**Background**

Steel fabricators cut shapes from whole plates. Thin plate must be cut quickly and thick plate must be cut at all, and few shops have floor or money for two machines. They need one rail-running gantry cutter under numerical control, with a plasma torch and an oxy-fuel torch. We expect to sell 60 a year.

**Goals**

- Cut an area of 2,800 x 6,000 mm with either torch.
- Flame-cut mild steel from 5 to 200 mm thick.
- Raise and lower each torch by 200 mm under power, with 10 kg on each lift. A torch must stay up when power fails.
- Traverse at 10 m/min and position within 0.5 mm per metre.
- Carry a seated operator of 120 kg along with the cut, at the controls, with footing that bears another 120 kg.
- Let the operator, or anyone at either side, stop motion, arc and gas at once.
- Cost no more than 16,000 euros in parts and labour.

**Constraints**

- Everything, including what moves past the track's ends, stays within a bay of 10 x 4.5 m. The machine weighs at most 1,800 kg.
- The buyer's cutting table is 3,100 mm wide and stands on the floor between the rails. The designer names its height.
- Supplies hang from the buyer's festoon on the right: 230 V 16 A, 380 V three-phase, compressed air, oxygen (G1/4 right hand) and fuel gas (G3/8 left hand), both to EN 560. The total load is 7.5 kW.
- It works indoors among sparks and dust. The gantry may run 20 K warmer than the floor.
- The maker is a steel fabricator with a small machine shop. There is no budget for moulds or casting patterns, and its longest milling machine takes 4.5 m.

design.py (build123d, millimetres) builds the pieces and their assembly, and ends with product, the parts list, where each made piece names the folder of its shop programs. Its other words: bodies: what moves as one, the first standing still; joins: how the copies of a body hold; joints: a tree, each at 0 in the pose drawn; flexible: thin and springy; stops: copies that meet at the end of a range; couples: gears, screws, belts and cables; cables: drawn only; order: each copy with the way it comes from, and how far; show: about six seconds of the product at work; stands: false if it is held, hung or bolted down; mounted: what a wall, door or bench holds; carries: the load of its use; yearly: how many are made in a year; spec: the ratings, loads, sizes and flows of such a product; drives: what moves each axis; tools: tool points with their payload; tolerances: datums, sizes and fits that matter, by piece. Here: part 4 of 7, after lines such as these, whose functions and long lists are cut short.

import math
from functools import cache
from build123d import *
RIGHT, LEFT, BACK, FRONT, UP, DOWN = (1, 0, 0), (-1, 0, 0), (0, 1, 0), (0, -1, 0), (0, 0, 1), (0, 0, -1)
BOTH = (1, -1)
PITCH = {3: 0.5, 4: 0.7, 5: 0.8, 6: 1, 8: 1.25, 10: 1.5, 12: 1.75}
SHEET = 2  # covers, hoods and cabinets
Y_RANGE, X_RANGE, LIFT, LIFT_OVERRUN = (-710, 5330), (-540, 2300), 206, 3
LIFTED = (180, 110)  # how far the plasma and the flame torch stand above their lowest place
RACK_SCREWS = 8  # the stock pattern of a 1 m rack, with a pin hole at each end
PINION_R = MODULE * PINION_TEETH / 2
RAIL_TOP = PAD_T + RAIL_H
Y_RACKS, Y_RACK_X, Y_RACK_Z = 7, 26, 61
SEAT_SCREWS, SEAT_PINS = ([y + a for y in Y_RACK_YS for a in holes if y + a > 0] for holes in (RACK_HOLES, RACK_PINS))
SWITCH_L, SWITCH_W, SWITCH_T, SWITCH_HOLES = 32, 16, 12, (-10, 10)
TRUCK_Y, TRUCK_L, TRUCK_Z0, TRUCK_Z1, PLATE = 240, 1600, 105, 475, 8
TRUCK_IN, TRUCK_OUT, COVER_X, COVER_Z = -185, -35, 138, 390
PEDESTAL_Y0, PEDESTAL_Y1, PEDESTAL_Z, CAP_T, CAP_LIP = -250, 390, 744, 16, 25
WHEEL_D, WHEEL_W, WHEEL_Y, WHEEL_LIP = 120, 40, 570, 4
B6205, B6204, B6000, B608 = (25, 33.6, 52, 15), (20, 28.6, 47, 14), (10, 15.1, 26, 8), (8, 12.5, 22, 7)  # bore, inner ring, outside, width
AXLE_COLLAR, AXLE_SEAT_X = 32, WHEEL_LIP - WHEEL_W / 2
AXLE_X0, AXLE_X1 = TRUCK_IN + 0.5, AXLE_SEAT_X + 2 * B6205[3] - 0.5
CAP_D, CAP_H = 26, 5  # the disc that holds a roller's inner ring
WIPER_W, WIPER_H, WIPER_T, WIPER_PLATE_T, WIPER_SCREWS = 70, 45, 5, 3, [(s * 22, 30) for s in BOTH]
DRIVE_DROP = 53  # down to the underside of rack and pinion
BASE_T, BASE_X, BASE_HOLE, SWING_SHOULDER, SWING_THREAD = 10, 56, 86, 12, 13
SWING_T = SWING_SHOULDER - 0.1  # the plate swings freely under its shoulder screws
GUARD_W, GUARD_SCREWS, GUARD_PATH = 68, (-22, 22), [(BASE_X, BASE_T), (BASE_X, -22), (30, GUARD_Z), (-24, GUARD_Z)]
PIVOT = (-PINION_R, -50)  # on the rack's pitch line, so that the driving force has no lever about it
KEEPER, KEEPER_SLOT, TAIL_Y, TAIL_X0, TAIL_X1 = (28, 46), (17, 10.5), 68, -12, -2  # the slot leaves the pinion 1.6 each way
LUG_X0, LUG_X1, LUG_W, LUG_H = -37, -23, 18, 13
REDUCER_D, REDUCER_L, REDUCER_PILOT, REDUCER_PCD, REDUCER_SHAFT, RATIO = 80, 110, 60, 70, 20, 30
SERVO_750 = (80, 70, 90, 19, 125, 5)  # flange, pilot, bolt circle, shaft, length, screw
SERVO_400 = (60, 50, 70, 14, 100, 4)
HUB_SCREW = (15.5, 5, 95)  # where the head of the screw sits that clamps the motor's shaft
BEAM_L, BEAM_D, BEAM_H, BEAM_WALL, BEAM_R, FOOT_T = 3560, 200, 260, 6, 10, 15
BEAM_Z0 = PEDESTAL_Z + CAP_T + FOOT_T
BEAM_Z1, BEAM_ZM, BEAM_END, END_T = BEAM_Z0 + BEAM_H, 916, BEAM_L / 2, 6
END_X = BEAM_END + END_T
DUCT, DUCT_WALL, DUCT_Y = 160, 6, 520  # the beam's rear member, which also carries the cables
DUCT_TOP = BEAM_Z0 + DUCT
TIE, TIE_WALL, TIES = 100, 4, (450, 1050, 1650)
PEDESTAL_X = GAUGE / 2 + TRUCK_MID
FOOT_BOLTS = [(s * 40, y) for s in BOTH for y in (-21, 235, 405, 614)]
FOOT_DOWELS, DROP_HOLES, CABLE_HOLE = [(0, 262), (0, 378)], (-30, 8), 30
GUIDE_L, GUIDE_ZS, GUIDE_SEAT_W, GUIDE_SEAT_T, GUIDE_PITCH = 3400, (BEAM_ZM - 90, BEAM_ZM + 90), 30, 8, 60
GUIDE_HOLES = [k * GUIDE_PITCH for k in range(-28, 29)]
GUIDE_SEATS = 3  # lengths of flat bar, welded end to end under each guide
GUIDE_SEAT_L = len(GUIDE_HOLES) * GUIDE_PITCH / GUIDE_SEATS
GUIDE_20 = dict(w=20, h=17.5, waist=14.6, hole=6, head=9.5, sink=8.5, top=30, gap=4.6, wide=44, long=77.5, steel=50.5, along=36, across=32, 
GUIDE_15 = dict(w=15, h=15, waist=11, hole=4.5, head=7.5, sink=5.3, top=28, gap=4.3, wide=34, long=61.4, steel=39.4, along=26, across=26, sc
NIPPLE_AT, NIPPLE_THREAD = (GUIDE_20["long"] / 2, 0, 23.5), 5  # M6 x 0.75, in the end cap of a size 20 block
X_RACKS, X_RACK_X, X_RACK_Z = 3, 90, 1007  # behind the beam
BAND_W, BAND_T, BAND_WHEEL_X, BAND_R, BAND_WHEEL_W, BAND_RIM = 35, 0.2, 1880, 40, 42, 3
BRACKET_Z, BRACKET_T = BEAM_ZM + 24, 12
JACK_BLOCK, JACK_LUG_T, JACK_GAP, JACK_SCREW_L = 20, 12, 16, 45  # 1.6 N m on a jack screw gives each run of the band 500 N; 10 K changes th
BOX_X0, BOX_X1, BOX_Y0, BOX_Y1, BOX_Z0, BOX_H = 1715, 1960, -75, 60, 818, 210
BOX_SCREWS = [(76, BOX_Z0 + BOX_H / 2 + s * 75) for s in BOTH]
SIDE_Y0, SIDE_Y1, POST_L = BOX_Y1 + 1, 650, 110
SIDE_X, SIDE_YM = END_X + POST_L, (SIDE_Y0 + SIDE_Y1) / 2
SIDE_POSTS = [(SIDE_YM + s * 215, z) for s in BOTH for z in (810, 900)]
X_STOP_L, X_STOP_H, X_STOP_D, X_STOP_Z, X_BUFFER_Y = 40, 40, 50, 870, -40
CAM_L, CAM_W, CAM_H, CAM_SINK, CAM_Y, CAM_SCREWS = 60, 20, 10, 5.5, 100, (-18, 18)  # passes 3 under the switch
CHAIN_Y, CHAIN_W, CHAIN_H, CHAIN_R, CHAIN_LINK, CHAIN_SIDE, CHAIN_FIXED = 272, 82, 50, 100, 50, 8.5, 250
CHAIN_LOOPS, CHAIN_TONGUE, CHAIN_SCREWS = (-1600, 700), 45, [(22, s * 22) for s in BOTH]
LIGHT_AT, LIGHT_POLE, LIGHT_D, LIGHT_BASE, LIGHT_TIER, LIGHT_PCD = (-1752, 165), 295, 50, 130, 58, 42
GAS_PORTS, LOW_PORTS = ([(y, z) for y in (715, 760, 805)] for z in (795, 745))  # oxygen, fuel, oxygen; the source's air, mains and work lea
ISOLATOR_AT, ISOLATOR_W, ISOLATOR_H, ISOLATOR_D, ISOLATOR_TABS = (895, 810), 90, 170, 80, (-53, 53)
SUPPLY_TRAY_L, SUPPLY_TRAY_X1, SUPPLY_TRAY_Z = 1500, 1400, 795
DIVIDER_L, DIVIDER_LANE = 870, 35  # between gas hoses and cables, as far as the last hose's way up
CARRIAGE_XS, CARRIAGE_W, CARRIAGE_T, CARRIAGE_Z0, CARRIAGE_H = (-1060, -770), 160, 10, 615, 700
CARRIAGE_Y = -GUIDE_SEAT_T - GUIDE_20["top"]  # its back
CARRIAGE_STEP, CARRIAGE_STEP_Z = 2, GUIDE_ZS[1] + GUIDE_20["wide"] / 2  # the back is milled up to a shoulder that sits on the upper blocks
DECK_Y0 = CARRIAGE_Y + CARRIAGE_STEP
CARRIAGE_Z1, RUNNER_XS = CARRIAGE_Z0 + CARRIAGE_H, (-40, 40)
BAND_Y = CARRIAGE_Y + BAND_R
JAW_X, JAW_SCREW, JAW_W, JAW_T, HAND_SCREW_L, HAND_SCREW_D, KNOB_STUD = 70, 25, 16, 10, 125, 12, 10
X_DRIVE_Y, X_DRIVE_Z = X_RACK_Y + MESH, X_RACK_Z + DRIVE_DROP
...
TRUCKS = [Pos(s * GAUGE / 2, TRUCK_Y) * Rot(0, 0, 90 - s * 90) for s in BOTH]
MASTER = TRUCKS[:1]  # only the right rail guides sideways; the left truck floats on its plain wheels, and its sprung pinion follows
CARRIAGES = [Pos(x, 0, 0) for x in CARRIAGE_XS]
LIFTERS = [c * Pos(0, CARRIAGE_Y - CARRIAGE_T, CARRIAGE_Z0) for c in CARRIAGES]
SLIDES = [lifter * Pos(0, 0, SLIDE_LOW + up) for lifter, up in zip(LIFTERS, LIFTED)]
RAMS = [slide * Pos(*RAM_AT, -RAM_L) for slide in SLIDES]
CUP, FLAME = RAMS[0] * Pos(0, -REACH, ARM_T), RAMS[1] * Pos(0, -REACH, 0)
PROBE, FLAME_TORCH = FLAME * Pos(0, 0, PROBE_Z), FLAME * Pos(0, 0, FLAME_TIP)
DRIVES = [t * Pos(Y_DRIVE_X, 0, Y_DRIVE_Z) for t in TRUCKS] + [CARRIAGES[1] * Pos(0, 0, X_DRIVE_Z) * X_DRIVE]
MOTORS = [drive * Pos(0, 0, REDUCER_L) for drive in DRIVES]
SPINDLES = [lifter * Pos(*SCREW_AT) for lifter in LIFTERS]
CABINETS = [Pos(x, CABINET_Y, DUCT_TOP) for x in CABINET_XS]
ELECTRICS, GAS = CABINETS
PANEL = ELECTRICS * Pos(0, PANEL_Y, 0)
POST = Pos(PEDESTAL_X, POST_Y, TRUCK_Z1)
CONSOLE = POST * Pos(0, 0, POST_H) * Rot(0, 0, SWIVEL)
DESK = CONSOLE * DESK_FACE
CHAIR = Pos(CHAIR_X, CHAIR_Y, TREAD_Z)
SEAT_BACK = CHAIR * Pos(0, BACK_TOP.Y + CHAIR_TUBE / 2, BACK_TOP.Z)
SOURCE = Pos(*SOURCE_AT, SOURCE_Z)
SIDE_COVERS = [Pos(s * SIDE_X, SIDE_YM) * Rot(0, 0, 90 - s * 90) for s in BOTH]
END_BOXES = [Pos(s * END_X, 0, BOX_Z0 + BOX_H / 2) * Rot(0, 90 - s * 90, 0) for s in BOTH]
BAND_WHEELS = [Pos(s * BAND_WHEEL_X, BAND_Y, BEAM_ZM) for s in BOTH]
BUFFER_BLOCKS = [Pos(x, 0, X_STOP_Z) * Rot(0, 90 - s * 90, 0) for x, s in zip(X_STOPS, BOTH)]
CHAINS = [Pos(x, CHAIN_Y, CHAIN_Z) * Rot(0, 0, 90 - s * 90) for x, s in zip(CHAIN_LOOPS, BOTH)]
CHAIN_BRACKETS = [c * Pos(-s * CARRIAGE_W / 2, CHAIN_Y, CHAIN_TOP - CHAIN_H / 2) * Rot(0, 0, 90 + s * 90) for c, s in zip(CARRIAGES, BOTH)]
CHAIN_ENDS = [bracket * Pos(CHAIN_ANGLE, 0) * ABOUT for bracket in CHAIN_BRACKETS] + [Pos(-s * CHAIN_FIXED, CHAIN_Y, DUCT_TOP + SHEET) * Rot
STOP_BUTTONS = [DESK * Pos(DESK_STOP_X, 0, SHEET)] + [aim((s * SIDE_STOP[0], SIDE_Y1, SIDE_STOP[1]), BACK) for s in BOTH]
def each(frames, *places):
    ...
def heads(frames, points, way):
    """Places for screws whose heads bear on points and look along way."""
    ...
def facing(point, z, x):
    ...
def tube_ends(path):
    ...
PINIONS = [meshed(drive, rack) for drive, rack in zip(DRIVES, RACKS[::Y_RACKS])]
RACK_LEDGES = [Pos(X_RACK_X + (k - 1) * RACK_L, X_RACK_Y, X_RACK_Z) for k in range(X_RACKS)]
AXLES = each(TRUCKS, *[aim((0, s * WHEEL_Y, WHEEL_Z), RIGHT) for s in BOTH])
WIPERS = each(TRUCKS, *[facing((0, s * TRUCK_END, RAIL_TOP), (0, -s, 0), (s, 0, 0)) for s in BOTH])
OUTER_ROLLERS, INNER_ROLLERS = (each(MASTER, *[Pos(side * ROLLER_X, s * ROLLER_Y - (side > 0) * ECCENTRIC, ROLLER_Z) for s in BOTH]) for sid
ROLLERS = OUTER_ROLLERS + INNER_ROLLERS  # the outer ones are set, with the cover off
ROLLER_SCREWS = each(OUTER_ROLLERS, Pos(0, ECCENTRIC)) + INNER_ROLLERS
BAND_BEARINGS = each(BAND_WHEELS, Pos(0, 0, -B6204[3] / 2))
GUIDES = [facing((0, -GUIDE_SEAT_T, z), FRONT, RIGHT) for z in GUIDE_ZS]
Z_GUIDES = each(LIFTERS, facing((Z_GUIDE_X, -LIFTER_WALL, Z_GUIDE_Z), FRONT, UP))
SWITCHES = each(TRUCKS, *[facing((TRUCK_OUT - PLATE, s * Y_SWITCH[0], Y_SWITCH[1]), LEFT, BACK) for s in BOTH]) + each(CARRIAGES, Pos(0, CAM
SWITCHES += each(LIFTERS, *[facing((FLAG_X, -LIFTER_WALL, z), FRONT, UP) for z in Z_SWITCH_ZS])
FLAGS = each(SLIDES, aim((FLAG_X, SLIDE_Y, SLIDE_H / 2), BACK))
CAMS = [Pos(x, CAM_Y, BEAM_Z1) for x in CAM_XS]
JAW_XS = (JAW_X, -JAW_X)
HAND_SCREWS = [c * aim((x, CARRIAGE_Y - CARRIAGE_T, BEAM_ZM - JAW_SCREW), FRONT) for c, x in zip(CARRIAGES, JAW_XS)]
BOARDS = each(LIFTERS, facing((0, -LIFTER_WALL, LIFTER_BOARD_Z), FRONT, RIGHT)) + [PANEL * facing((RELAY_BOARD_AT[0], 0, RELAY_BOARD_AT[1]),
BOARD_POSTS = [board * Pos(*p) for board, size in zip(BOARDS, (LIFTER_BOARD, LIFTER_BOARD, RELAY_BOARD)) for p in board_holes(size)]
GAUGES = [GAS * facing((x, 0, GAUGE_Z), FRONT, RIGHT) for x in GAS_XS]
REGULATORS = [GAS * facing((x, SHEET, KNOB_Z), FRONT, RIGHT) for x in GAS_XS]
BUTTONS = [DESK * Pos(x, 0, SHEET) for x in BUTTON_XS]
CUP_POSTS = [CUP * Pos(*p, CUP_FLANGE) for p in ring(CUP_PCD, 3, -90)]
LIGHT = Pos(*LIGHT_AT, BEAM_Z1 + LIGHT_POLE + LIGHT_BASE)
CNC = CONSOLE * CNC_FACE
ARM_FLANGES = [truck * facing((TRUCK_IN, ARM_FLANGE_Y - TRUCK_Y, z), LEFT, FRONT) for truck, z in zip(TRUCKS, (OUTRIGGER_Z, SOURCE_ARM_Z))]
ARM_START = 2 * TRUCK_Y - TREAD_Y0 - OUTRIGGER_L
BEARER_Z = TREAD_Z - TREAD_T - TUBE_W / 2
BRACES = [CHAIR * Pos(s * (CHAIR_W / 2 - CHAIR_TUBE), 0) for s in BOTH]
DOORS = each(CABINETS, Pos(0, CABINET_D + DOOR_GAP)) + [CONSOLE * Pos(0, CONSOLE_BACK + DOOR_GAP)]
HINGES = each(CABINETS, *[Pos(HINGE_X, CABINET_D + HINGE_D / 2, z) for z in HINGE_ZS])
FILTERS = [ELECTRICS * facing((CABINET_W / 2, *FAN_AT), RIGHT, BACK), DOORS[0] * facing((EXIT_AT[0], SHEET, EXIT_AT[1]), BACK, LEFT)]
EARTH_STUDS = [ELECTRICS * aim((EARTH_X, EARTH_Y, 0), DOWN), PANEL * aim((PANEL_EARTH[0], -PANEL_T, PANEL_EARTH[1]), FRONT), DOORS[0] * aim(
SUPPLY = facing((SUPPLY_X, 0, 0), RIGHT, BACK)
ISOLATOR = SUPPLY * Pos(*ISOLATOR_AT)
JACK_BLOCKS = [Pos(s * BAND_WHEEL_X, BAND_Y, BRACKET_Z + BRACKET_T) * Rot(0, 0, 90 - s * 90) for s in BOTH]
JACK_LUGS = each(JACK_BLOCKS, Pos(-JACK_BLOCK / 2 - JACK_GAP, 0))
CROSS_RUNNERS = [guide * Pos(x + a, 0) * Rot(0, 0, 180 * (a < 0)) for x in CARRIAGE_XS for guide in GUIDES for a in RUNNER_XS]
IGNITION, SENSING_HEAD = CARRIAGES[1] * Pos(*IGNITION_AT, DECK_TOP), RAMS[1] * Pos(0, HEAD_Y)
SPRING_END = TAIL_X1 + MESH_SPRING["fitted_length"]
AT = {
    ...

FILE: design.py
    "Drive base": DRIVES[:2],
    "Truck cover": TRUCKS,
    "Truck cover screw": each(TRUCKS, *[aim(p, way) * Pos(0, 0, SHEET) for p, way in COVER_SCREWS]),
    "Axle": AXLES,
    "Wheel": each(AXLES, Pos(0, 0, -WHEEL_W / 2)),
    "Wheel bearing inner": each(AXLES, *[Pos(0, 0, AXLE_SEAT_X + k * B6205[3]) for k in range(2)]),
    "Wheel bearing outer": each(AXLES, *[Pos(0, 0, AXLE_SEAT_X + k * B6205[3]) for k in range(2)]),
    "Wheel circlip": each(AXLES, Pos(0, 0, WHEEL_GROOVE[1] - WHEEL_W / 2)),
    "Axle washer": each(AXLES, aim((0, 0, TRUCK_IN), DOWN), Pos(0, 0, AXLE_X1 + 0.5)),
    "Axle screw with thread lock": each(AXLES, aim((0, 0, TRUCK_IN - 2.5), DOWN), Pos(0, 0, AXLE_X1 + 3)),
    "Roller bush": INNER_ROLLERS,
    "Eccentric bush": OUTER_ROLLERS,
    "Guide roller inner": ROLLERS,
    "Guide roller outer": ROLLERS,
    "Roller cap": each(ROLLER_SCREWS + BAND_BEARINGS, OVER),
    "Roller screw": each(ROLLER_SCREWS, OVER * Pos(0, 0, CAP_H - 0.04)),
    "Wiper": WIPERS,
    "Wiper plate": each(WIPERS, Pos(0, 0, WIPER_T)),
    "Wiper screw": heads(WIPERS, at_z(WIPER_T + WIPER_PLATE_T, WIPER_SCREWS), UP),
    "Travel switch": SWITCHES[:4],
    "Limit switch": SWITCHES[4:],
    "Limit switch screw": heads(SWITCHES, [(x, 0, SWITCH_T) for x in SWITCH_HOLES], UP),
    # Rack drives
    "Spring lug": DRIVES[:2] + each(CARRIAGES, Pos(0, 0, X_DRIVE_Z) * X_DRIVE),
    "Swing plate": DRIVES,
    "Swing screw with thread lock": heads(DRIVES, at_z(-SWING_SHOULDER, (PIVOT, KEEPER)), DOWN),
    "Mesh spring": heads(DRIVES, [(TAIL_X1, TAIL_Y, -SWING_T / 2)], RIGHT),
    "Spring washer": heads(DRIVES, [(SPRING_END, TAIL_Y, -SWING_T / 2)], RIGHT),
    "Spring screw": heads(DRIVES, [(SPRING_END + 1.6, TAIL_Y, -SWING_T / 2)], RIGHT),
    "Spring lock nut": heads(DRIVES, [(LUG_X1, TAIL_Y, -SWING_T / 2)], RIGHT),
    "Pinion guard": DRIVES,
    "Guard cheek": each(DRIVES, *[Pos(0, s * (GUARD_W - SHEET) / 2) for s in BOTH]),
    "Guard screw": heads(DRIVES, [(BASE_X + SHEET, y, BASE_T / 2) for y in GUARD_SCREWS], RIGHT),
    "Y reducer housing": DRIVES[:2],
    "Y reducer output": PINIONS[:2],
    "Y reducer input": DRIVES[:2],
    "Y servo stator": MOTORS[:2],
    "Y servo rotor": MOTORS[:2],
    "Y servo screw": heads(MOTORS[:2], at_z(8, ring(SERVO_750[2])), UP),
    "X reducer housing": DRIVES[2:],
    "X reducer output": PINIONS[2:],
    "X reducer input": DRIVES[2:],
    "X servo stator": MOTORS[2:],
    "X servo rotor": MOTORS[2:],
    "X servo screw": heads(MOTORS[2:], at_z(8, ring(SERVO_400[2])), UP),
    "Hub screw": heads(DRIVES, [HUB_SCREW], BACK),
    "Reducer screw": heads(DRIVES, at_z(-SWING_T, ring(REDUCER_PCD)), DOWN),
    "Pinion key": PINIONS,
    "Pinion": each(PINIONS, Pos(0, 0, -DRIVE_DROP)),
    "Pinion washer": heads(PINIONS, [(0, 0, -DRIVE_DROP)], DOWN),
    "Pinion screw with thread lock": heads(PINIONS, [(0, 0, -DRIVE_DROP - 2)], DOWN),
    # Beam
    "Beam": [HERE],
    "Rear beam": [HERE],
    "Cross tie": [Pos(s * x, BEAM_D, DUCT_TOP - TIE / 2) for s in BOTH for x in TIES],
    "Beam foot": [Pos(s * PEDESTAL_X, 0, BEAM_Z0 - FOOT_T) for s in BOTH],
    "Beam end": [Pos(s * (BEAM_END + END_T / 2), 0) for s in BOTH],
    "Rear beam end": [Pos(s * (BEAM_END + END_T / 2), 0) for s in BOTH],
    "Guide seat": each(GUIDES, *[Pos((k - 1) * GUIDE_SEAT_L, 0, -GUIDE_SEAT_T) for k in range(GUIDE_SEATS)]),
    "Rack ledge": RACK_LEDGES,
    "Band bracket": [Pos(s * END_X, 0, BRACKET_Z + BRACKET_T / 2) * Rot(0, 90 - s * 90, 0) for s in BOTH],
    "Beam dowel": [Pos(s * PEDESTAL_X + x, y, PEDESTAL_Z + 1) for s in BOTH for x, y in FOOT_DOWELS],
    "Beam bolt": heads([Pos(s * PEDESTAL_X, 0) for s in BOTH], at_z(BEAM_Z0, FOOT_BOLTS), UP),
    "Cross guide": GUIDES,
    "Cross guide screw": heads(GUIDES, [(x, 0, GUIDE_20["h"] - GUIDE_20["sink"]) for x in GUIDE_HOLES], UP),
    "Cross guide block": CROSS_RUNNERS,
    "Grease nipple": heads(CROSS_RUNNERS, [NIPPLE_AT], RIGHT),
    "Buffer block": BUFFER_BLOCKS,
    "Buffer block screw": heads(BUFFER_BLOCKS, at_y(-X_STOP_D, X_STOP_BOLTS), FRONT),
    "Buffer": heads(BUFFER_BLOCKS, [(X_STOP_L / 2, X_BUFFER_Y, 0)], RIGHT),
    "Limit cam": CAMS,
    "Limit cam screw": heads(CAMS, [(x, 0, CAM_H - CAM_SINK) for x in CAM_SCREWS], UP),
    "Band axle": BAND_BEARINGS,
    "Band wheel": each(BAND_WHEELS, Pos(0, 0, -BAND_WHEEL_W / 2)),
    "Band bearing inner": BAND_BEARINGS,
    "Band bearing outer": BAND_BEARINGS,
    "Band circlip": each(BAND_BEARINGS, Pos(0, 0, B6204[3])),
    "Band axle screw": each(BAND_BEARINGS, OVER * Pos(0, 0, CAP_H - 0.04)),
    "Band axle nut": each(JACK_BLOCKS, Pos(0, 0, JACK_BLOCK)),
    "Jack block": JACK_BLOCKS,
    "Jack lug": JACK_LUGS,
    "Jack screw": heads(JACK_LUGS, [(JACK_GAP - JACK_SCREW_L, 0, JACK_BLOCK / 2)], LEFT),
    "Jack lock nut": heads(JACK_LUGS, [(0, 0, JACK_BLOCK / 2)], RIGHT),
    "Steel band": [Pos(0, BAND_Y, BEAM_ZM)],
    "End box": END_BOXES,
    "End box back": END_BOXES,
    "End box lid": each(END_BOXES, *[Pos(0, 0, s * (BOX_H - SHEET) / 2) for s in BOTH]),
    "End box screw": heads(END_BOXES, at_x(SHEET, [(y, z - BOX_Z0 - BOX_H / 2) for y, z in BOX_SCREWS]), RIGHT),
    "Side cover post": heads(SIDE_COVERS, at_x(-POST_L, [(y - SIDE_YM, z) for y, z in SIDE_POSTS]), RIGHT),
    "Side cover": SIDE_COVERS,
    "Stop button plate": [Pos(s * SIDE_X, SIDE_Y1 - SHEET / 2) * Rot(0, 0, 90 - s * 90) for s in BOTH],
    "Side cover screw": heads(SIDE_COVERS, at_x(SHEET, [(y - SIDE_YM, z) for y, z in SIDE_POSTS]), RIGHT),
    "Chain tray": [Pos(s * TRAY_X, CHAIN_Y, DUCT_TOP) * Rot(0, 0, 90 - s * 90) for s in BOTH],
    "Drag chain bend": CHAINS,
    "Drag chain end": CHAIN_ENDS,
    "Chain screw": heads(CHAIN_ENDS, at_z(2.5, CHAIN_SCREWS), UP),
    "Chain nut": heads(CHAIN_ENDS[2:], at_z(-SHEET, CHAIN_SCREWS), DOWN),
    "Stack light pole": [Pos(*LIGHT_AT, BEAM_Z1)],
    "Green lamp": [LIGHT],
    "Amber lamp": [LIGHT * Pos(0, 0, LIGHT_TIER)],
    "Red lamp": [LIGHT * Pos(0, 0, 2 * LIGHT_TIER)],
    "Stack light cap": [LIGHT * Pos(0, 0, 3 * LIGHT_TIER)],
    "Stack light screw": heads([HERE], at_z(BEAM_Z1 + 5, ring(LIGHT_PCD), LIGHT_AT), UP),
    # Supplies
    "Supply tray": [Pos(SUPPLY_TRAY_X1 - (k + 0.5) * SUPPLY_TRAY_L, DUCT_Y + (DUCT + TRAY_W) / 2, SUPPLY_TRAY_Z) for k in range(2)],
    "Tray divider": [Pos(SUPPLY_TRAY_X1 - DIVIDER_L / 2, DUCT_Y + DUCT / 2 + DIVIDER_LANE, SUPPLY_TRAY_Z + SHEET)],
    "Supply plate": [SUPPLY],
    "Oxygen inlet": [SUPPLY * Pos(*p) for p in GAS_PORTS[::2]],
    "Fuel inlet": [SUPPLY * Pos(*GAS_PORTS[1])],
    "Air inlet": [SUPPLY * Pos(*LOW_PORTS[0])],
    "Inlet nut": [SUPPLY * Pos(*p, -PLATE) * OVER for p in GAS_PORTS + LOW_PORTS[:1]],
    "Isolator": [ISOLATOR],
    "Isolator handle": [ISOLATOR * Pos(0, ISOLATOR_H / 4, ISOLATOR_D)],
    "Mains inlet": [ISOLATOR * Pos(0, -ISOLATOR_H / 4, ISOLATOR_D)],
    "Isolator screw": [SUPPLY * Pos(*p, 4) for p in ISOLATOR_SCREWS],
    "Gland": [SUPPLY * Pos(*p) for p in LOW_PORTS[1:]] + [ISOLATOR * Pos(0, 0, -PLATE) * OVER, ELECTRICS * Pos(*INLET_AT) * OVER] + [GAS * Pos(x, GAS_INLET_Y) * OVER for x in GAS_XS],
    # Ignition, on the flame carriage
    "Ignition unit": [IGNITION],
    "Ignition screw": [IGNITION * Pos(0, y, 3) for y in IGNITION_TABS],
    # Carriages
    "Carriage plate": CARRIAGES,
    "Carriage deck": each(CARRIAGES, Pos(0, 0, X_DRIVE_Z)),
    "Carriage gusset": each(CARRIAGES, Pos(0, DECK_Y0, DECK_TOP)),
    "Hood tab": each(CARRIAGES, *[Pos(s * (DECK_W - PLATE) / 2, DECK_Y0, HOOD_TOP_SCREW[1]) for s in BOTH]),
    "Carriage screw": heads(CARRIAGES, at_y(CARRIAGE_Y - CARRIAGE_T + 0.1, RUNNER_SCREWS), FRONT),
    "Band jaw": [c * facing((x, CARRIAGE_Y + BAND_T, BEAM_ZM), BACK, RIGHT) for c, x in zip(CARRIAGES, JAW_XS)],
    "Jaw screw": [c * aim((x, CARRIAGE_Y - CARRIAGE_T, BEAM_ZM + JAW_SCREW), FRONT) for c, x in zip(CARRIAGES, JAW_XS)],
    "Hand screw": HAND_SCREWS,
    "Star knob with thread lock": each(HAND_SCREWS, Pos(0, 0, HAND_SCREW_L)),
    "Hood": CARRIAGES,
    "Hood side": [c * Pos(s * (CARRIAGE_W - SHEET) / 2, 0) for c, s in zip(CARRIAGES, BOTH)],
    "Hood chain side": [c * Pos(-s * (CARRIAGE_W - SHEET) / 2, 0) for c, s in zip(CARRIAGES, BOTH)],
    "Chain bracket": CHAIN_BRACKETS,
    "Hood grommet": each(CARRIAGES, Pos(*HOSE_HOLE, CARRIAGE_Z1)),
    "Hood screw": each(CARRIAGES, *[aim((s * CARRIAGE_W / 2, y, z), (s, 0, 0)) for s in BOTH for y, z in HOOD_HOLES]),
    # Lifters
    "Lifter body": LIFTERS,
    "Lifter screw": heads(LIFTERS, [(x, CARRIAGE_T + CARRIAGE_STEP * (CARRIAGE_Z0 + z > CARRIAGE_STEP_Z), z) for x, z in LIFTER_BOLTS], BACK),
    "Corner post": each(LIFTERS, *[Pos(s * (LIFTER_W - LIFTER_WALL) / 2, 0) for s in BOTH]),
    "Lifter foot": LIFTERS,
    "Bearing shelf": each(LIFTERS, Pos(0, 0, SHELVES["bearing"][0])),
    "Motor shelf": each(LIFTERS, Pos(0, 0, SHELVES["motor"][0])),
    "Lifter top": each(LIFTERS, Pos(0, 0, SHELVES["top"][0])),
    "Shelf screw": each(LIFTERS, *[aim((s * LIFTER_W / 2, y, z), (s, 0, 0)) for z in SHELF_SCREW_ZS for s in BOTH for y in SHELF_SCREWS[:2]]),
    "Corner post screw": each(LIFTERS, *[aim((s * LIFTER_W / 2, SHELF_SCREWS[2], z), (s, 0, 0)) for s in BOTH for z in SHELF_SCREW_ZS]),
    "Lift guide": Z_GUIDES,
    "Lift guide screw": heads(Z_GUIDES, [(x, 0, GUIDE_15["h"] - GUIDE_15["sink"]) for x in Z_GUIDE_HOLES], UP),
    "Lift guide block": each(SLIDES, *[facing((Z_GUIDE_X, -LIFTER_WALL, z), FRONT, UP) for z in SLIDE_RUNNERS]),
    "Slide": SLIDES,
    "Slide screw": heads(SLIDES, at_y(SLIDE_Y - SLIDE_D, SLIDE_SCREWS), FRONT),
    "Switch flag": FLAGS,
    "Flag screw": each(FLAGS, Pos(0, 0, FLAG_H - 0.1)),
    "Ram": RAMS,
    "Ram screw with thread lock": heads(SLIDES, [(*RAM_AT, RAM_SCREW_Z)], UP),
    "Ball screw": SPINDLES,
    "Ball nut": each(SLIDES, Pos(*SCREW_AT, SLIDE_H)),
    "Ball nut screw": heads(SLIDES, at_z(SLIDE_H + NUT_FLANGE, ring(NUT_PCD), SCREW_AT), UP),
    "Fixed bearing inner": each(SPINDLES, *[Pos(0, 0, FIXED_Z + k * B6000[3]) for k in range(2)]),
    "Fixed bearing outer": each(SPINDLES, *[Pos(0, 0, FIXED_Z + k * B6000[3]) for k in range(2)]),
    "Floating bearing inner": each(SPINDLES, Pos(0, 0, SHELVES["foot"][1] - B608[3])),
    "Floating bearing outer": each(SPINDLES, Pos(0, 0, SHELVES["foot"][1] - B608[3])),
    "Bearing nut with thread lock": each(SPINDLES, Pos(0, 0, FIXED_TOP)),
    "Bearing retainer": each(SPINDLES, Pos(0, 0, FIXED_TOP)),
    "Retainer screw": heads(SPINDLES, [(0, y, FIXED_TOP + RETAINER_T) for y in RETAINER_SCREWS], UP),
    "Coupling": each(SPINDLES, Pos(0, 0, COUPLING_Z)),
    "Coupling screw with thread lock": heads(SPINDLES, [(0, -10, COUPLING_Z + z) for z in COUPLING_SCREWS], FRONT),
    "Lift motor": each(SPINDLES, Pos(0, 0, sum(SHELVES["motor"]))),
    "Lift motor shaft": each(SPINDLES, Pos(0, 0, sum(SHELVES["motor"]))),
    "Lift motor screw": heads(SPINDLES, at_z(SHELVES["motor"][0], ring(MOTOR_PCD)), DOWN),
    "Lift buffer": each(LIFTERS, Pos(*Z_BUFFER_AT, SHELVES["foot"][1]), Pos(*Z_BUFFER_AT, SHELVES["bearing"][0]) * OVER),
    "Board post": BOARD_POSTS,
    "Lifter board": each(BOARDS[:2], Pos(0, 0, STANDOFF_L)),
    "Relay board": each(BOARDS[2:], Pos(0, 0, STANDOFF_L)),
    "Board screw": each(BOARD_POSTS, Pos(0, 0, STANDOFF_L + BOARD_T)),
    "Lifter cover": LIFTERS,
    "Lifter cover screw": heads(LIFTERS, at_y(-LIFTER_D - SHEET, LID_SCREWS), FRONT),
    "Hose eye": each(LIFTERS, Pos(EYE_X, 8 - LIFTER_D, EYE_Z)),
    "Hose eye nut": each(LIFTERS, aim((EYE_X, -LIFTER_D - SHEET, EYE_Z), FRONT), aim((EYE_X, -LIFTER_D, EYE_Z), BACK)),
    # Torches
    "Plasma arm": RAMS[:1],
    "Flame arm": RAMS[1:],
    "Arm clamp screw": heads(RAMS, [(EAR_W / 2, EAR_SCREW, ARM_T / 2)], RIGHT) + heads([FLAME], [(EAR_W / 2, -EAR_SCREW, ARM_T / 2)], RIGHT) + heads([PROBE], [(EAR_W / 2, -EAR_SCREW, PROBE_T / 2)], RIGHT),
    "Breakaway cup": [CUP],
    "Breakaway washer": CUP_POSTS,
    "Breakaway spring": each(CUP_POSTS, Pos(0, 0, CUP_WASHER[2])),
    "Breakaway screw with thread lock": each(CUP_POSTS, Pos(0, 0, CUP_POST_L - CUP_FLANGE)),
    "Touch switch": [CUP * Pos(*p, -TOUCH_GAP) for p in TOUCH_SPOTS],
    "Touch switch nut": heads([CUP], at_z(-ARM_T, TOUCH_SPOTS), DOWN),

    "Torch set screw": [CUP * aim((0, 0, CUP_SCREW_Z), way) * Pos(0, 0, PLASMA_D / 2 + 16) for way in CUP_SET_SCREWS],
    "Plasma torch": [RAMS[0] * Pos(0, -REACH, PLASMA_TIP)],
    "Plasma nozzle": [RAMS[0] * Pos(0, -REACH, PLASMA_TIP)],
    "Flame torch": [FLAME_TORCH],
    "Flame nozzle": [FLAME_TORCH],
    "Oxygen flashback arrester": [FLAME_TORCH * Pos(*p, FLAME_L) for p in FLAME_INLETS[::2]],
    "Fuel flashback arrester": [FLAME_TORCH * Pos(*FLAME_INLETS[1], FLAME_L)],
    "Probe bracket": [PROBE],
    "Sensing ring": [PROBE * Pos(-PROBE_X, 0, -98)],
    "Sensing head": [SENSING_HEAD],
    "Sensing head screw": heads([SENSING_HEAD], [(0, y, -HEAD_H) for y in HEAD_SCREWS], DOWN),
    "Igniter": [PROBE * Pos(PROBE_X, 0, -84)],
    "Probe set screw": [PROBE * aim((s * (PROBE_X + PROBE_ROD / 2 + 8), 0, PROBE_T / 2), (s, 0, 0)) for s in BOTH],
    # Cabinets
    "Electrical cabinet": [ELECTRICS],
    "Gas cabinet": [GAS],
    "Electrical floor": [ELECTRICS],
    "Gas floor": [GAS],
    "Cabinet roof": each(CABINETS, Pos(0, 0, CABINET_H - SHEET)),
    "Door sill": each(CABINETS, *[Pos(0, CABINET_D, z) for z in (0, CABINET_H - SILL_H)]),
    "Hinge pin half": HINGES,
    "Hinge socket half": HINGES,
    "Cabinet bolt with thread lock": heads(CABINETS, at_z(CABINET_FLOOR, CABINET_BOLTS), UP),
    "Sealing bush": heads([GAS], at_z(CABINET_FLOOR, CABINET_DROPS), UP),
    "Hose grommet": heads([GAS], at_x(-CABINET_W / 2, [GAS_OUTLET]), LEFT),
    "Outlet grommet": [ELECTRICS * facing((x, 0, OUTLET_Z), FRONT, RIGHT) for x in OUTLETS],
    "Earth washer": [Pos(*BEAM_EARTH)],
    "Earth screw": EARTH_STUDS + [Pos(*BEAM_EARTH) * Pos(0, 0, 0.7)],
    "Earth nut": [stud * Pos(0, 0, -t) * OVER for stud, t in zip(EARTH_STUDS, (CABINET_FLOOR, PANEL_T, SHEET))],
    "Clinch nut": heads(CABINETS, at_y(CABINET_D - SHEET, DOOR_SCREWS), FRONT) + [CONSOLE * aim((face * Pos(*p, -SHEET)).position, face.position - (face * Pos(0, 0, 1)).position) for face, *_, screws in CONSOLE_WINDOWS for p in screws],
    "Cable bush": heads([ELECTRICS], at_z(CABINET_FLOOR, CABINET_DROPS), UP) + [aim((s * (PEDESTAL_X + x), DUCT_Y, BEAM_Z0), DOWN) for s in BOTH for x in DROP_HOLES],
    "Electrical door": DOORS[:1],
    "Gas door": DOORS[1:2],
    "Door gasket": each(DOORS[:2], Pos(0, -GASKET_T)),
    "Door screw": heads(DOORS[:2], at_y(SHEET, DOOR_SCREWS), BACK) + heads(DOORS[2:], at_y(SHEET, CONSOLE_DOOR_SCREWS), BACK),
    "Panel bar": [ELECTRICS * Pos(x, SHEET, PANEL_Z) for x in BAR_XS],
    "Mounting panel": [PANEL],
    "Panel screw": heads([PANEL], at_y(0, PANEL_SCREWS), BACK),
    **{name: [PANEL * Pos(x, 0, z) for x, z in unit[3]] for name, unit in UNITS.items()},
    "Unit screw": heads([PANEL], at_y(2, [p for name in UNITS for p in unit_screws(name)]) + at_y(1, DIN_SCREWS), BACK),
    "DIN rail": [PANEL * Pos(0, 0, DIN_Z)],
    **{name: [PANEL * Pos(x, 0, DIN_Z) for x in unit[3]] for name, unit in DIN_UNITS.items()},
    "Fan": [ELECTRICS * facing((CABINET_W / 2 - SHEET, *FAN_AT), LEFT, BACK)],
    "Filter": FILTERS,
    "Filter mat": FILTERS,
    "Fan screw": heads(FILTERS[:1], at_z(FILTER_T, FAN_PATTERN), UP),
    "Filter screw": heads(FILTERS[1:], at_z(FILTER_T, FAN_PATTERN), UP),
    "Fan nut": heads(FILTERS[:1], at_z(-SHEET - 25, FAN_PATTERN), DOWN) + heads(FILTERS[1:], at_z(-SHEET, FAN_PATTERN), DOWN),
    "Gauge": GAUGES,
    "Gauge dial": each(GAUGES, Pos(0, 0, 3)),
    "Gauge pointer": each(GAUGES, Pos(0, 0, 4) * Rot(0, 0, 225)),
    "Gauge screw": heads([GAS], at_y(-2, GAUGE_SCREWS), FRONT),
    "Gauge nut": heads([GAS], at_y(SHEET, GAUGE_SCREWS), BACK),
    "Regulator": REGULATORS,
    "Regulator knob": each(REGULATORS, Pos(0, 0, 14)),
    "Regulator screw": heads([GAS], at_y(0, KNOB_SCREWS), FRONT),
    "Solenoid valve": [GAS * Pos(x, VALVE_Y, CABINET_FLOOR) * Rot(0, 0, 90) for x in VALVE_XS],
    "Valve screw": heads([GAS], at_z(CABINET_FLOOR + VALVE_FOOT, VALVE_BOLTS), UP),
    # Console
    "Post": [POST * Pos(0, 0, FLANGE_T)],
    "Post flange": [POST, CONSOLE * Pos(0, 0, -FLANGE_T)],
    "Post screw": heads([POST], at_z(FLANGE_T, ring(FLANGE_PCD)), UP) + heads([CONSOLE], at_z(-FLANGE_T, ring(FLANGE_PCD)), DOWN),
    "Console front": [CONSOLE],
    "Console side": [CONSOLE * Pos(s * (CONSOLE_W - SHEET) / 2, 0) for s in BOTH],
    "Console floor": [CONSOLE],
    "Door strip": [CONSOLE * Pos(s * (CONSOLE_W / 2 - 12), CONSOLE_BACK) for s in BOTH],
    "Console door": DOORS[2:],
    "Console gasket": each(DOORS[2:], Pos(0, -GASKET_T)),
    "CNC controller": [CNC],
    "Screen gasket": [CNC * Pos(0, SCREEN_Y, 2)],
    "CNC screen": [CNC * Pos(0, SCREEN_Y, 3)],
    **{name: [CNC * Pos(*pad[2], 6)] for name, pad in KEYPADS.items()},
    "CNC screw": heads([CNC], at_z(6, CNC_SCREWS), UP),
    "Switch panel": [DESK],
    "Height controller": [CONSOLE * THC_FACE],
    "Console screw": heads([DESK], at_z(SHEET, DESK_SCREWS), UP) + heads([CONSOLE * THC_FACE], [(x, 0, 3) for x in THC_SCREWS], UP),
    "Push button": BUTTONS,
    "Push button nut": each(BUTTONS, Pos(0, 0, -SHEET) * OVER),
    "Emergency stop": STOP_BUTTONS,
    "Emergency stop head": STOP_BUTTONS,
    "Emergency stop nut": each(STOP_BUTTONS, Pos(0, 0, -SHEET) * OVER),
    # Riding platform and seat
    "Outrigger flange": ARM_FLANGES,
    "Outrigger bolt": heads(ARM_FLANGES, at_z(FLANGE_T, ARM_BOLTS), UP),
    "Outrigger": [Pos(OUTRIGGER_X, TREAD_Y0, OUTRIGGER_Z)],
    "Bearer": [Pos(OUTRIGGER_X + TUBE_W / 2, y, BEARER_Z) for y in BEARERS],
    "Tread": [CHAIR],
    "Seat frame": [CHAIR],
    "Seat brace": BRACES,
    "Outrigger plug": [facing((x, y + (s > 0) * length, z), (0, s, 0), RIGHT) for x, y, z, length in ((OUTRIGGER_X, TREAD_Y0, OUTRIGGER_Z, OUTRIGGER_L), (-OUTRIGGER_X, ARM_START, SOURCE_ARM_Z, SOURCE_ARM_L)) for s in BOTH],
    "Bearer plug": [facing((TREAD_X1, y, BEARER_Z), RIGHT, BACK) for y in BEARERS],
    "Tube plug": each([CHAIR], *tube_ends(FRAME_PATH)) + each(BRACES, *tube_ends(BRACE_PATH)),
    "Seat pan": [CHAIR * Pos(0, CUSHION_Y, CUSHION_Z)],
    "Back plate": [SEAT_BACK],
    "Seat cushion": [CHAIR * Pos(0, CUSHION_Y, CUSHION_Z)],
    "Back pad": [SEAT_BACK * Pos(0, PAN_T)],
    "Cushion screw": heads([CHAIR], at_z(CUSHION_Z - PAN_T, CUSHION_SCREWS, (0, CUSHION_Y)), DOWN) + heads([SEAT_BACK], at_y(0, BACK_SCREWS), FRONT),
    # Plasma source
    "Source arm": [Pos(-OUTRIGGER_X, ARM_START, SOURCE_ARM_Z)],
    "Source shelf": [SOURCE * Pos(0, 0, -SOURCE_SHELF_T)],
    "Source screw with thread lock": heads([SOURCE], at_z(-SOURCE_SHELF_T, SOURCE_FEET), DOWN),
    "Plasma source": [SOURCE],
    "Source front": [SOURCE],
    "Source back": [SOURCE * Pos(SOURCE_L, 0) * ABOUT],
    "Source panel": [SOURCE],
}


S235, S355, DC01, ALU, C45, CASE_STEEL = "mild steel S235", "structural steel S355", "steel DC01", "aluminium 6061-T6", "steel C45", "case-hardening steel 16MnCr5"
RED, BLACK, GREY, WHITE, YELLOW, SILVER = "#ee2414 paint", "#232426 paint", "#cfcdc4 paint", "#e6e4dc paint", "#f7cc28 paint", "#d9dadc paint"
ZINC, BLACKED = "zinc steel", "blackened steel"
Y_REDUCER, X_REDUCER = (f"planetary reducer size 80, ratio 30, 5 arcmin, 110 N m, output on taper roller bearings (4.2 kN radial, 236 N m tilt), for a {watts} W servo" for watts in (750, 400))
Y_SERVO = "AC servo motor 230 V 750 W, 2.4 N m, 3000 rpm, with 17-bit encoder"
X_SERVO = "AC servo motor 230 V 400 W, 1.27 N m, 3000 rpm, with 17-bit encoder"
X_GUIDE = "profile rail and carriage 20, standard, 3400 long, 17.8 kN"
Z_GUIDE = "profile rail and carriage 15, standard, 340 long, 11.4 kN"
BALL_SCREW = "ball screw and nut 12 x 4, thread 366 long, ends turned to 8 and 10, 8.8 kN"
LIFT_MOTOR = "brushed DC lifter motor 24 V 35 W with planetary gearhead, 42 mm, 420 rpm, 0.8 N m, and spring-applied brake 0.2 N m, 24 V 6 W"
DRAG_CHAIN = "drag chain 35 x 65 inside, 50 x 82 outside, R100, 2.1 m, with end brackets"
STACK_LIGHT = "stack light 50 mm on a pole, three colours, LED 24 V"
PLASMA_TORCH, FLAME_TORCH_UNIT = "plasma machine torch 120 A, barrel 35", "oxy-fuel machine torch, three hoses, left-hand fuel inlet, barrel 32, cuts 5 to 200 mm"
GAUGE_UNIT, REGULATOR_UNIT = "back-entry pressure gauge 63 with front flange, G1/4, degreased", "panel gas pressure regulator G1/4, degreased"
CNC_UNIT = "CNC cutting controller 24 V with 10 inch screen, keypad and USB"
STOP_UNIT = "latching mushroom emergency stop, two NC contacts 24 V 3 A, for a 22.3 hole"
SOURCE_UNIT = "inverter plasma source 380 V, 120 A, locked at 40 A"
ISOLATOR_UNIT = "enclosed main isolator switch 2 pole 25 A, lockable, with inlet IEC 60309 230 V 16 A, 2 poles and earth, IP65"
FILTER_UNIT = "louvred air filter for a 120 fan, with mat G3, IP54"
FOAM_STRIP = "self-adhesive foam sealing strip, 6 thick, laid as a frame"


def made(name, material, finish, **more):
    return {"folder": name.lower().replace(" ", "_"), "material": material, "finish": finish, **more}


def sold(what, material, finish, grams, threads=None):
    return {"bought": what, "material": material, "finish": finish, "grams": grams, **({"threads": threads} if threads else {})}


def tapped(d, points, way, depth, pitch=None):
    return [{"male": False, "d": d, "pitch": pitch or PITCH[d], "from": list(p), "to": list(Vector(p) + Vector(way) * depth)} for p in points]


def stud(d, z0, z1, pitch=None, at=(0, 0)):
    return [{"male": True, "d": d, "pitch": pitch or PITCH[d], "from": [*at, z0], "to": [*at, z1]}]


def runner_threads(g):
    return tapped(g["screw"], at_z(g["top"], runner_holes(g)), DOWN, g["deep"])


def every(*names):
    return [f"{name}-{k + 1}" for name in names for k in range(len(AT[name]))]


def share(k, count, *names):
    """The copies that belong to the k-th of count like groups."""
    return [copy for name in names for copy in every(name)[k * len(AT[name]) // count:(k + 1) * len(AT[name]) // count]]


def some(name, first, count=1):
    return every(name)[first:first + count]


def place_of(copy):
    name, _, number = copy.rpartition("-")
    return AT[name][int(number) - 1]


def spot(frame, point=(0, 0, 0)):
    return [round(v, 3) for v in (frame * Pos(*point)).position]


def way_in(frame, way):
    return [round(v, 6) for v in (frame * Pos(*way)).position - frame.position]


# What moves as one
NAMES = list(AT)


def from_to(first, last):
    return NAMES[NAMES.index(first):NAMES.index(last) + 1]


SIDES, TORCHES = ("right", "left"), ("plasma", "flame")
DRIVE_NAMES, DRIVE_KINDS = ("right", "left", "cross"), (("Y", 0), ("Y", 1), ("X", 0))
SWITCH_COPIES = every("Travel switch", "Limit switch")
CARRIAGE_OWN = from_to("Carriage plate", "Hose eye nut")


def of_master(k, *names):
    """Copies that only the guided truck has."""
    return [] if k else every(*names)


def of_drive(k, *names):
    """Copies of the k-th rack drive; the names of reducer and servo pieces come without their axis."""
    axis, number = DRIVE_KINDS[k]
    return [copy for name in names for copy in (share(k, 3, name) if name in AT else share(number, len(AT[f"{axis} reducer housing"]), f"{axis} {name}"))]


DRIVE_FIXED = ("Swing plate", "Swing screw with thread lock", "Mesh spring", "Spring washer", "Spring screw", "Spring lock nut", "Pinion guard", "Guard cheek", "Guard screw", "reducer housing", "servo stator", "servo screw", "Reducer screw")
TORCH_PIECES = [every("Plasma arm", *from_to("Breakaway cup", "Plasma nozzle")) + some("Arm clamp screw", 0), every("Flame arm", *from_to("Flame torch", "Probe set screw")) + some("Arm clamp screw", 1, 3)]
BODIES = {
    **{f"wheel {k + 1}": share(k, 4, "Wheel", "Wheel bearing outer", "Wheel circlip") for k in range(4)},
    **{f"guide roller {k + 1}": [copy] for k, copy in enumerate(every("Guide roller outer"))},
    **{f"{name} pinion": of_drive(k, "reducer output", "Pinion key", "Pinion", "Pinion washer", "Pinion screw with thread lock") for k, name in enumerate(DRIVE_NAMES)},
    **{f"{name} rotor": of_drive(k, "reducer input", "servo rotor", "Hub screw") for k, name in enumerate(DRIVE_NAMES)},
    **{f"{torch} chain": some("Drag chain bend", k) for k, torch in enumerate(TORCHES)},
    **{f"{side} band wheel": share(k, 2, "Band wheel", "Band bearing outer", "Band circlip") for k, side in enumerate(SIDES)},
    **{f"{torch} ram": share(k, 2, "Lift guide block", "Slide", "Slide screw", "Switch flag", "Flag screw", "Ram", "Ram screw with thread lock", "Ball nut", "Ball nut screw") + TORCH_PIECES[k] for k, torch in enumerate(TORCHES)},
    **{f"{torch} spindle": share(k, 2, "Ball screw", "Fixed bearing inner", "Floating bearing inner", "Bearing nut with thread lock", "Coupling", "Coupling screw with thread lock", "Lift motor shaft") for k, torch in enumerate(TORCHES)},
}


def not_yet(copies):
    taken = {copy for body in BODIES.values() for copy in body}
    return [copy for copy in copies if copy not in taken]


for k, torch in enumerate(TORCHES):
    switches = [4 + k, 6 + 2 * k, 7 + 2 * k]
    BODIES[f"{torch} carriage"] = not_yet(
        share(k, 2, "Cross guide block", "Grease nipple", *[n for n in CARRIAGE_OWN if n not in ("Board post", "Board screw", "Relay board")]) + share(k, 3, "Board post", "Board screw") + some("Spring lug", 2 + k)
        + [copy for n in switches for copy in [SWITCH_COPIES[n], *share(n, len(SWITCHES), "Limit switch screw")]] + share(k, 4, "Drag chain end", "Chain screw") + (of_drive(2, *DRIVE_FIXED) + every("Ignition unit", "Ignition screw") if k else []))
TRACK = every(*from_to("Rail pad", "Rack seat screw"), "End stop", "End stop screw", "Travel buffer") + some("Rack", 0, 2 * Y_RACKS) + some("Rack screw", 0, 2 * Y_RACKS * RACK_SCREWS) + every("Rack dowel")[:-X_RACKS]
BODIES = {"track": TRACK, **BODIES}
BODIES["gantry"] = not_yet(every(*NAMES))


def hinge(name, on, frame):
    return {"name": name, "type": "hinge", "on": on, "moves": name, "at": spot(frame), "axis": way_in(frame, UP)}


def slide(name, on, moves, at, axis, limits, **more):
    return {"name": name, "type": "slide", "on": on, "moves": moves, "at": at, "axis": axis, "range": limits, **more}


DRIVE_HOSTS = ("gantry", "gantry", "flame carriage")
JOINTS = [
    slide("travel", "track", "gantry", (0, TRUCK_Y, RAIL_TOP), BACK, Y_RANGE, lifts_off=True),  # its weight keeps the gantry on the rails; the claws under their heads have 2 of play
    slide("cross", "gantry", "flame carriage", (CARRIAGE_XS[1], CARRIAGE_Y, GUIDE_ZS[0]), RIGHT, X_RANGE),
    slide("tow", "gantry", "plasma carriage", (CARRIAGE_XS[0], CARRIAGE_Y, GUIDE_ZS[0]), RIGHT, X_RANGE),
    *[slide(f"{torch} chain", "gantry", f"{torch} chain", spot(chain, (0, 0, -CHAIN_R)), RIGHT, [x / 2 for x in X_RANGE], lifts_off=True) for torch, chain in zip(TORCHES, CHAINS)],
    *[slide(f"{torch} lift", f"{torch} carriage", f"{torch} ram", spot(lifter, (Z_GUIDE_X, SLIDE_Y, Z_GUIDE_Z + Z_GUIDE_L / 2)), UP, (-up, LIFT - up)) for torch, lifter, up in zip(TORCHES, LIFTERS, LIFTED)],
    *[hinge(f"{torch} spindle", f"{torch} carriage", s * Pos(0, 0, FIXED_Z)) for torch, s in zip(TORCHES, SPINDLES)],
    *[hinge(f"{name} {part}", host, d) for name, host, d in zip(DRIVE_NAMES, DRIVE_HOSTS, DRIVES) for part in ("pinion", "rotor")],
    *[hinge(f"wheel {k + 1}", "gantry", axle) for k, axle in enumerate(AXLES)],
    *[hinge(f"guide roller {k + 1}", "gantry", roller) for k, roller in enumerate(ROLLERS)],
    *[hinge(f"{side} band wheel", "gantry", wheel) for side, wheel in zip(SIDES, BAND_WHEELS)],
]
PER_MM = math.degrees(1 / PINION_R)
MESHING_RACKS = ("Rack-2", f"Rack-{2 * Y_RACKS - 1}", f"Rack-{2 * Y_RACKS + 1}")
COUPLES = [
    *[{"follows": f"{name} pinion", "drive": axis, "ratio": s * PER_MM, "between": [f"Pinion-{k + 1}", MESHING_RACKS[k]]} for k, (name, axis, s) in enumerate(zip(DRIVE_NAMES, ("travel", "travel", "cross"), (1, -1, -1)))],
    *[{"follows": f"{name} rotor", "drive": f"{name} pinion", "ratio": RATIO, "between": of_drive(k, "reducer input", "reducer output"), "unit": True} for k, name in enumerate(DRIVE_NAMES)],
    *[{"follows": f"{torch} spindle", "drive": f"{torch} lift", "ratio": -360 / LEAD, "between": share(k, 2, "Ball screw", "Ball nut"), "unit": True} for k, torch in enumerate(TORCHES)],
    *[{"follows": f"wheel {k + 1}", "drive": "travel", "between": [f"Wheel-{k + 1}", f"Rail-{k // 2 + 2}"], "friction": True} for k in range(len(AXLES))],
    {"follows": "tow", "drive": "cross", "ratio": 1, "cable": True},
    {"follows": "left band wheel", "drive": "right band wheel", "between": ["Band wheel-2", "Band wheel-1"], "belt": "Steel band-1"},
    *[{"follows": f"{torch} chain", "drive": axis, "ratio": 0.5, "cable": True} for torch, axis in zip(TORCHES, ("tow", "cross"))],
]
STOPS = [
    {"joint": "travel", "at": Y_RANGE[1], "between": ["Striker-1", "Travel buffer-1"]},
    {"joint": "travel", "at": Y_RANGE[0], "between": ["Striker-1", "Travel buffer-2"]},
    {"joint": "tow", "at": X_RANGE[0], "between": ["Carriage plate-1", "Buffer-1"]},
    {"joint": "cross", "at": X_RANGE[1], "between": ["Carriage plate-2", "Buffer-2"]},
    *[{"joint": f"{torch} lift", "at": end * LIFT - LIFTED[k], "between": [f"Slide-{k + 1}", f"Lift buffer-{2 * k + end + 1}"]} for k, torch in enumerate(TORCHES) for end in (0, 1)],
]


# How the pieces are joined. Welds are MAG, fillets on plate and stitches on sheet.
def joined(how, first, others):
    return [[first, other, how] for other in others]


def paired(how, firsts, seconds):
    return [[a, b, how] for a, b in zip(firsts, seconds)]


TRUCK_SIDES, TRUCK_DECKS = every("Seat side", "Source side"), (["Console deck-1", "Rear deck-1"], ["Front deck-1", "Rear deck-2"])
JOINS = []
for k in range(2):
    across = share(k, 2, "Truck floor", "Pedestal wall", "Pedestal cap", "Nose") + of_master(k, "Roller plate") + TRUCK_DECKS[k]
    JOINS += joined("weld", f"Truck web-{k + 1}", across + share(k, 2, "Cover rib", "Drive base", "Striker")) + joined("weld", TRUCK_SIDES[k], across)
    JOINS += joined("weld", f"End box-{k + 1}", share(k, 2, "End box back", "End box lid")) + joined("weld", f"End box back-{k + 1}", share(k, 2, "End box lid")) + joined("weld", f"Hood-{k + 1}", share(k, 2, "Hood side", "Hood chain side"))
    JOINS += joined("weld", f"Carriage gusset-{k + 1}", share(k, 2, "Carriage plate", "Carriage deck")) + joined("weld", f"Carriage plate-{k + 1}", share(k, 2, "Hood tab"))
    JOINS += joined("weld", f"Chain tray-{k + 1}", share(k, 2, "Cross tie"))
    JOINS += joined("weld", every("Electrical cabinet", "Gas cabinet")[k], share(k, 2, "Hinge pin half")) + joined("weld", every("Electrical door", "Gas door")[k], share(k, 2, "Hinge socket half"))
for a, b in (("Side cover", "Stop button plate"), ("Beam end", "Band bracket"), ("Band bracket", "Jack lug"), ("Carriage plate", "Carriage deck"), ("Hood chain side", "Chain bracket")):
    JOINS += paired("weld", every(a), every(b))
JOINS += paired("weld", every("Drive base", "Carriage deck"), every("Spring lug"))
JOINS += joined("weld", "Beam-1", every("Cross tie", "Beam foot", "Beam end", "Guide seat", "Rack ledge")) + joined("weld", "Rear beam-1", every("Cross tie", "Beam foot", "Rear beam end", "Supply tray", "Supply plate"))
JOINS += joined("weld", "Electrical cabinet-1", every("Electrical floor", "Panel bar") + ["Cabinet roof-1"]) + joined("weld", "Gas cabinet-1", ["Gas floor-1", "Cabinet roof-2"])
JOINS += paired("weld", ["Electrical floor-1", "Cabinet roof-1", "Gas floor-1", "Cabinet roof-2"], every("Door sill"))
JOINS += joined("weld", "Post-1", every("Post flange")) + joined("weld", "Console front-1", every("Console side", "Console floor")) + joined("weld", "Console floor-1", every("Console side")) + paired("weld", every("Console side"), every("Door strip"))
JOINS += joined("weld", "Source arm-1", ["Outrigger flange-2", "Source shelf-1"]) + joined("weld", "Outrigger-1", ["Outrigger flange-1", *every("Bearer", "Tread")]) + joined("weld", "Tread-1", every("Bearer", "Seat frame", "Seat brace"))
JOINS += joined("weld", "Seat frame-1", every("Seat brace", "Seat pan", "Back plate")) + [["Seat pan-1", "Back plate-1", "weld"]]
JOINS += [[f"Wheel-{k // 2 + 1}", copy, "press"] for k, copy in enumerate(every("Wheel bearing outer"))] + paired("press", every("Band wheel"), every("Band bearing outer"))
JOINS += [[f"Pedestal cap-{k // 2 + 1}", copy, "press"] for k, copy in enumerate(every("Beam dowel"))] + paired("press", every("Ball screw"), every("Floating bearing inner"))
JOINS += [[*of_drive(k, "reducer input", "servo rotor"), "clamp"] for k in range(3)]
JOINS += paired("clamp", ["Plasma arm-1", "Flame arm-1", "Flame arm-1", "Probe bracket-1"], ["Ram-1", "Ram-2", "Flame torch-1", "Flame torch-1"])
JOINS += paired("press", 2 * ["Outrigger-1"] + 2 * ["Source arm-1"] + every("Bearer"), every("Outrigger plug", "Bearer plug")) + paired("press", [tube for tube in every("Seat frame", "Seat brace") for _ in BOTH], every("Tube plug"))
JOINS += joined("press", "Rear beam-1", every("Cable bush", "Sealing bush")) + paired("press", every("Hood", "Gas cabinet") + 2 * ["Electrical cabinet-1"], every("Hood grommet", "Hose grommet", "Outlet grommet"))
JOINS += paired("press", 3 * ["Electrical cabinet-1"] + 3 * ["Gas cabinet-1"] + 10 * ["Console front-1"], every("Clinch nut")) + [[f"Pinion guard-{k // 2 + 1}", cheek, "weld"] for k, cheek in enumerate(every("Guard cheek"))]
JOINS += joined("clamp", "DIN rail-1", every(*DIN_UNITS))
JOINS += joined("weld", "Supply tray-1", every("Tray divider"))
JOINS += paired("glue", every("Electrical door", "Gas door", "Console door"), every("Door gasket", "Console gasket"))  # self-adhesive foam
DOWEL_SEATS = [seat for seat in every("Rack seat") for _ in SEAT_PINS] + every("Rack ledge")
JOINS += paired("press", DOWEL_SEATS, every("Rack dowel"))


# Order of assembly
def put(copies, way=UP, travel=100, frame=HERE):
    """One step for copies that don't touch each other, or that are one bought unit."""
    return [{"put": list(copies), "from": way_in(frame, way), "travel": travel}]


def one_by_one(copies, way=UP, travel=100, frame=HERE):
    return [step for copy in copies for step in put([copy], way, travel, frame)]


def inward(copies, travel=40, way=UP):
    """Screws, washers and the like, each along its own axis."""
    ways = {}
    for copy in copies:
        ways.setdefault(tuple(way_in(place_of(copy), way)), []).append(copy)
    return [step for direction, alike in ways.items() for step in put(alike, direction, travel)]


def from_behind(copies, last):
    """Through a cabinet's open back, then from last to the place."""
    return [{"put": list(copies), "path": [list(last), [0, CABINET_D, 0]]}]


def aside(name, steps, way=UP, travel=100, frame=HERE):
    return [{"group": name, "steps": steps}] + put([f"@{name}"], way, travel, frame)


def switch_steps(k):
    return inward([SWITCH_COPIES[k]], 30) + inward(share(k, len(SWITCHES), "Limit switch screw"), 30)


def drive_steps(k):
    drive, own = DRIVES[k], lambda *names: of_drive(k, *names)
    return [
        *put(own("Swing plate"), DOWN, 30), *inward(own("Swing screw with thread lock"), 30), *inward(own("Mesh spring"), 20), *inward(own("Spring washer"), 10), *put(own("Spring lock nut"), DOWN, 20), *inward(own("Spring screw"), 95),
        *put(own("reducer housing", "reducer output", "reducer input"), UP, 90), *inward(own("Reducer screw"), 25), *put(own("Pinion key"), RIGHT, 15, PINIONS[k]),
        *put(own("Pinion"), DOWN, 45), *inward(own("Pinion washer"), 10), *inward(own("Pinion screw with thread lock"), 20),
        *put(own("servo stator", "servo rotor"), UP, 40), *inward(own("servo screw"), 20), *inward(own("Hub screw"), 55),
    ]


def guard_steps(k):
    cheeks, shell = share(k, 3, "Guard cheek"), share(k, 3, "Pinion guard")
    return aside(f"{DRIVE_NAMES[k]} guard", put(shell) + put(cheeks, UP, 100), RIGHT, 110, DRIVES[k]) + inward(share(k, 3, "Guard screw"), 15)


def truck_steps(k):
    truck, own = TRUCKS[k], lambda *names: share(k, 2, *names)
    steps = [
        *put(own("Truck web")), *one_by_one(own("Truck floor", "Pedestal wall") + of_master(k, "Roller plate") + TRUCK_DECKS[k], LEFT, 260, truck), *put([TRUCK_SIDES[k]], LEFT, 50, truck), *put(own("Pedestal cap")),
        *put(own("Nose")[:1], BACK, 50, truck), *put(own("Nose")[1:], FRONT, 50, truck), *put(own("Cover rib", "Drive base"), RIGHT, 50, truck), *put(some("Spring lug", k) + own("Striker"), DOWN, 30),
        *inward(own("Wiper"), 20), *inward(own("Wiper plate"), 20), *inward(own("Wiper screw"), 20), *switch_steps(2 * k), *switch_steps(2 * k + 1),
    ]
    for n in (2 * k, 2 * k + 1):
        bearings = [step for b in (2 * n, 2 * n + 1) for step in put(some("Wheel bearing inner", b) + some("Wheel bearing outer", b), RIGHT, 45, truck)]
        steps += put(some("Axle", n), RIGHT, 170, truck)
        steps += aside(f"wheel set {n + 1}", put(some("Wheel", n)) + bearings + [{"put": some("Wheel circlip", n), "in_place": "opened"}], RIGHT, 50, truck)
    steps += inward(own("Axle washer"), 10) + inward(own("Axle screw with thread lock"), 25)
    if truck in MASTER:
        steps += put(every("Roller bush", "Eccentric bush"), DOWN, 30)
        for n in range(len(ROLLERS)):
            steps += put(some("Guide roller inner", n) + some("Guide roller outer", n), DOWN, 30)
        steps += inward(some("Roller cap", 0, len(ROLLERS)), 10) + inward(every("Roller screw"), 40)
    return steps + drive_steps(k) + put(own("Beam dowel"))
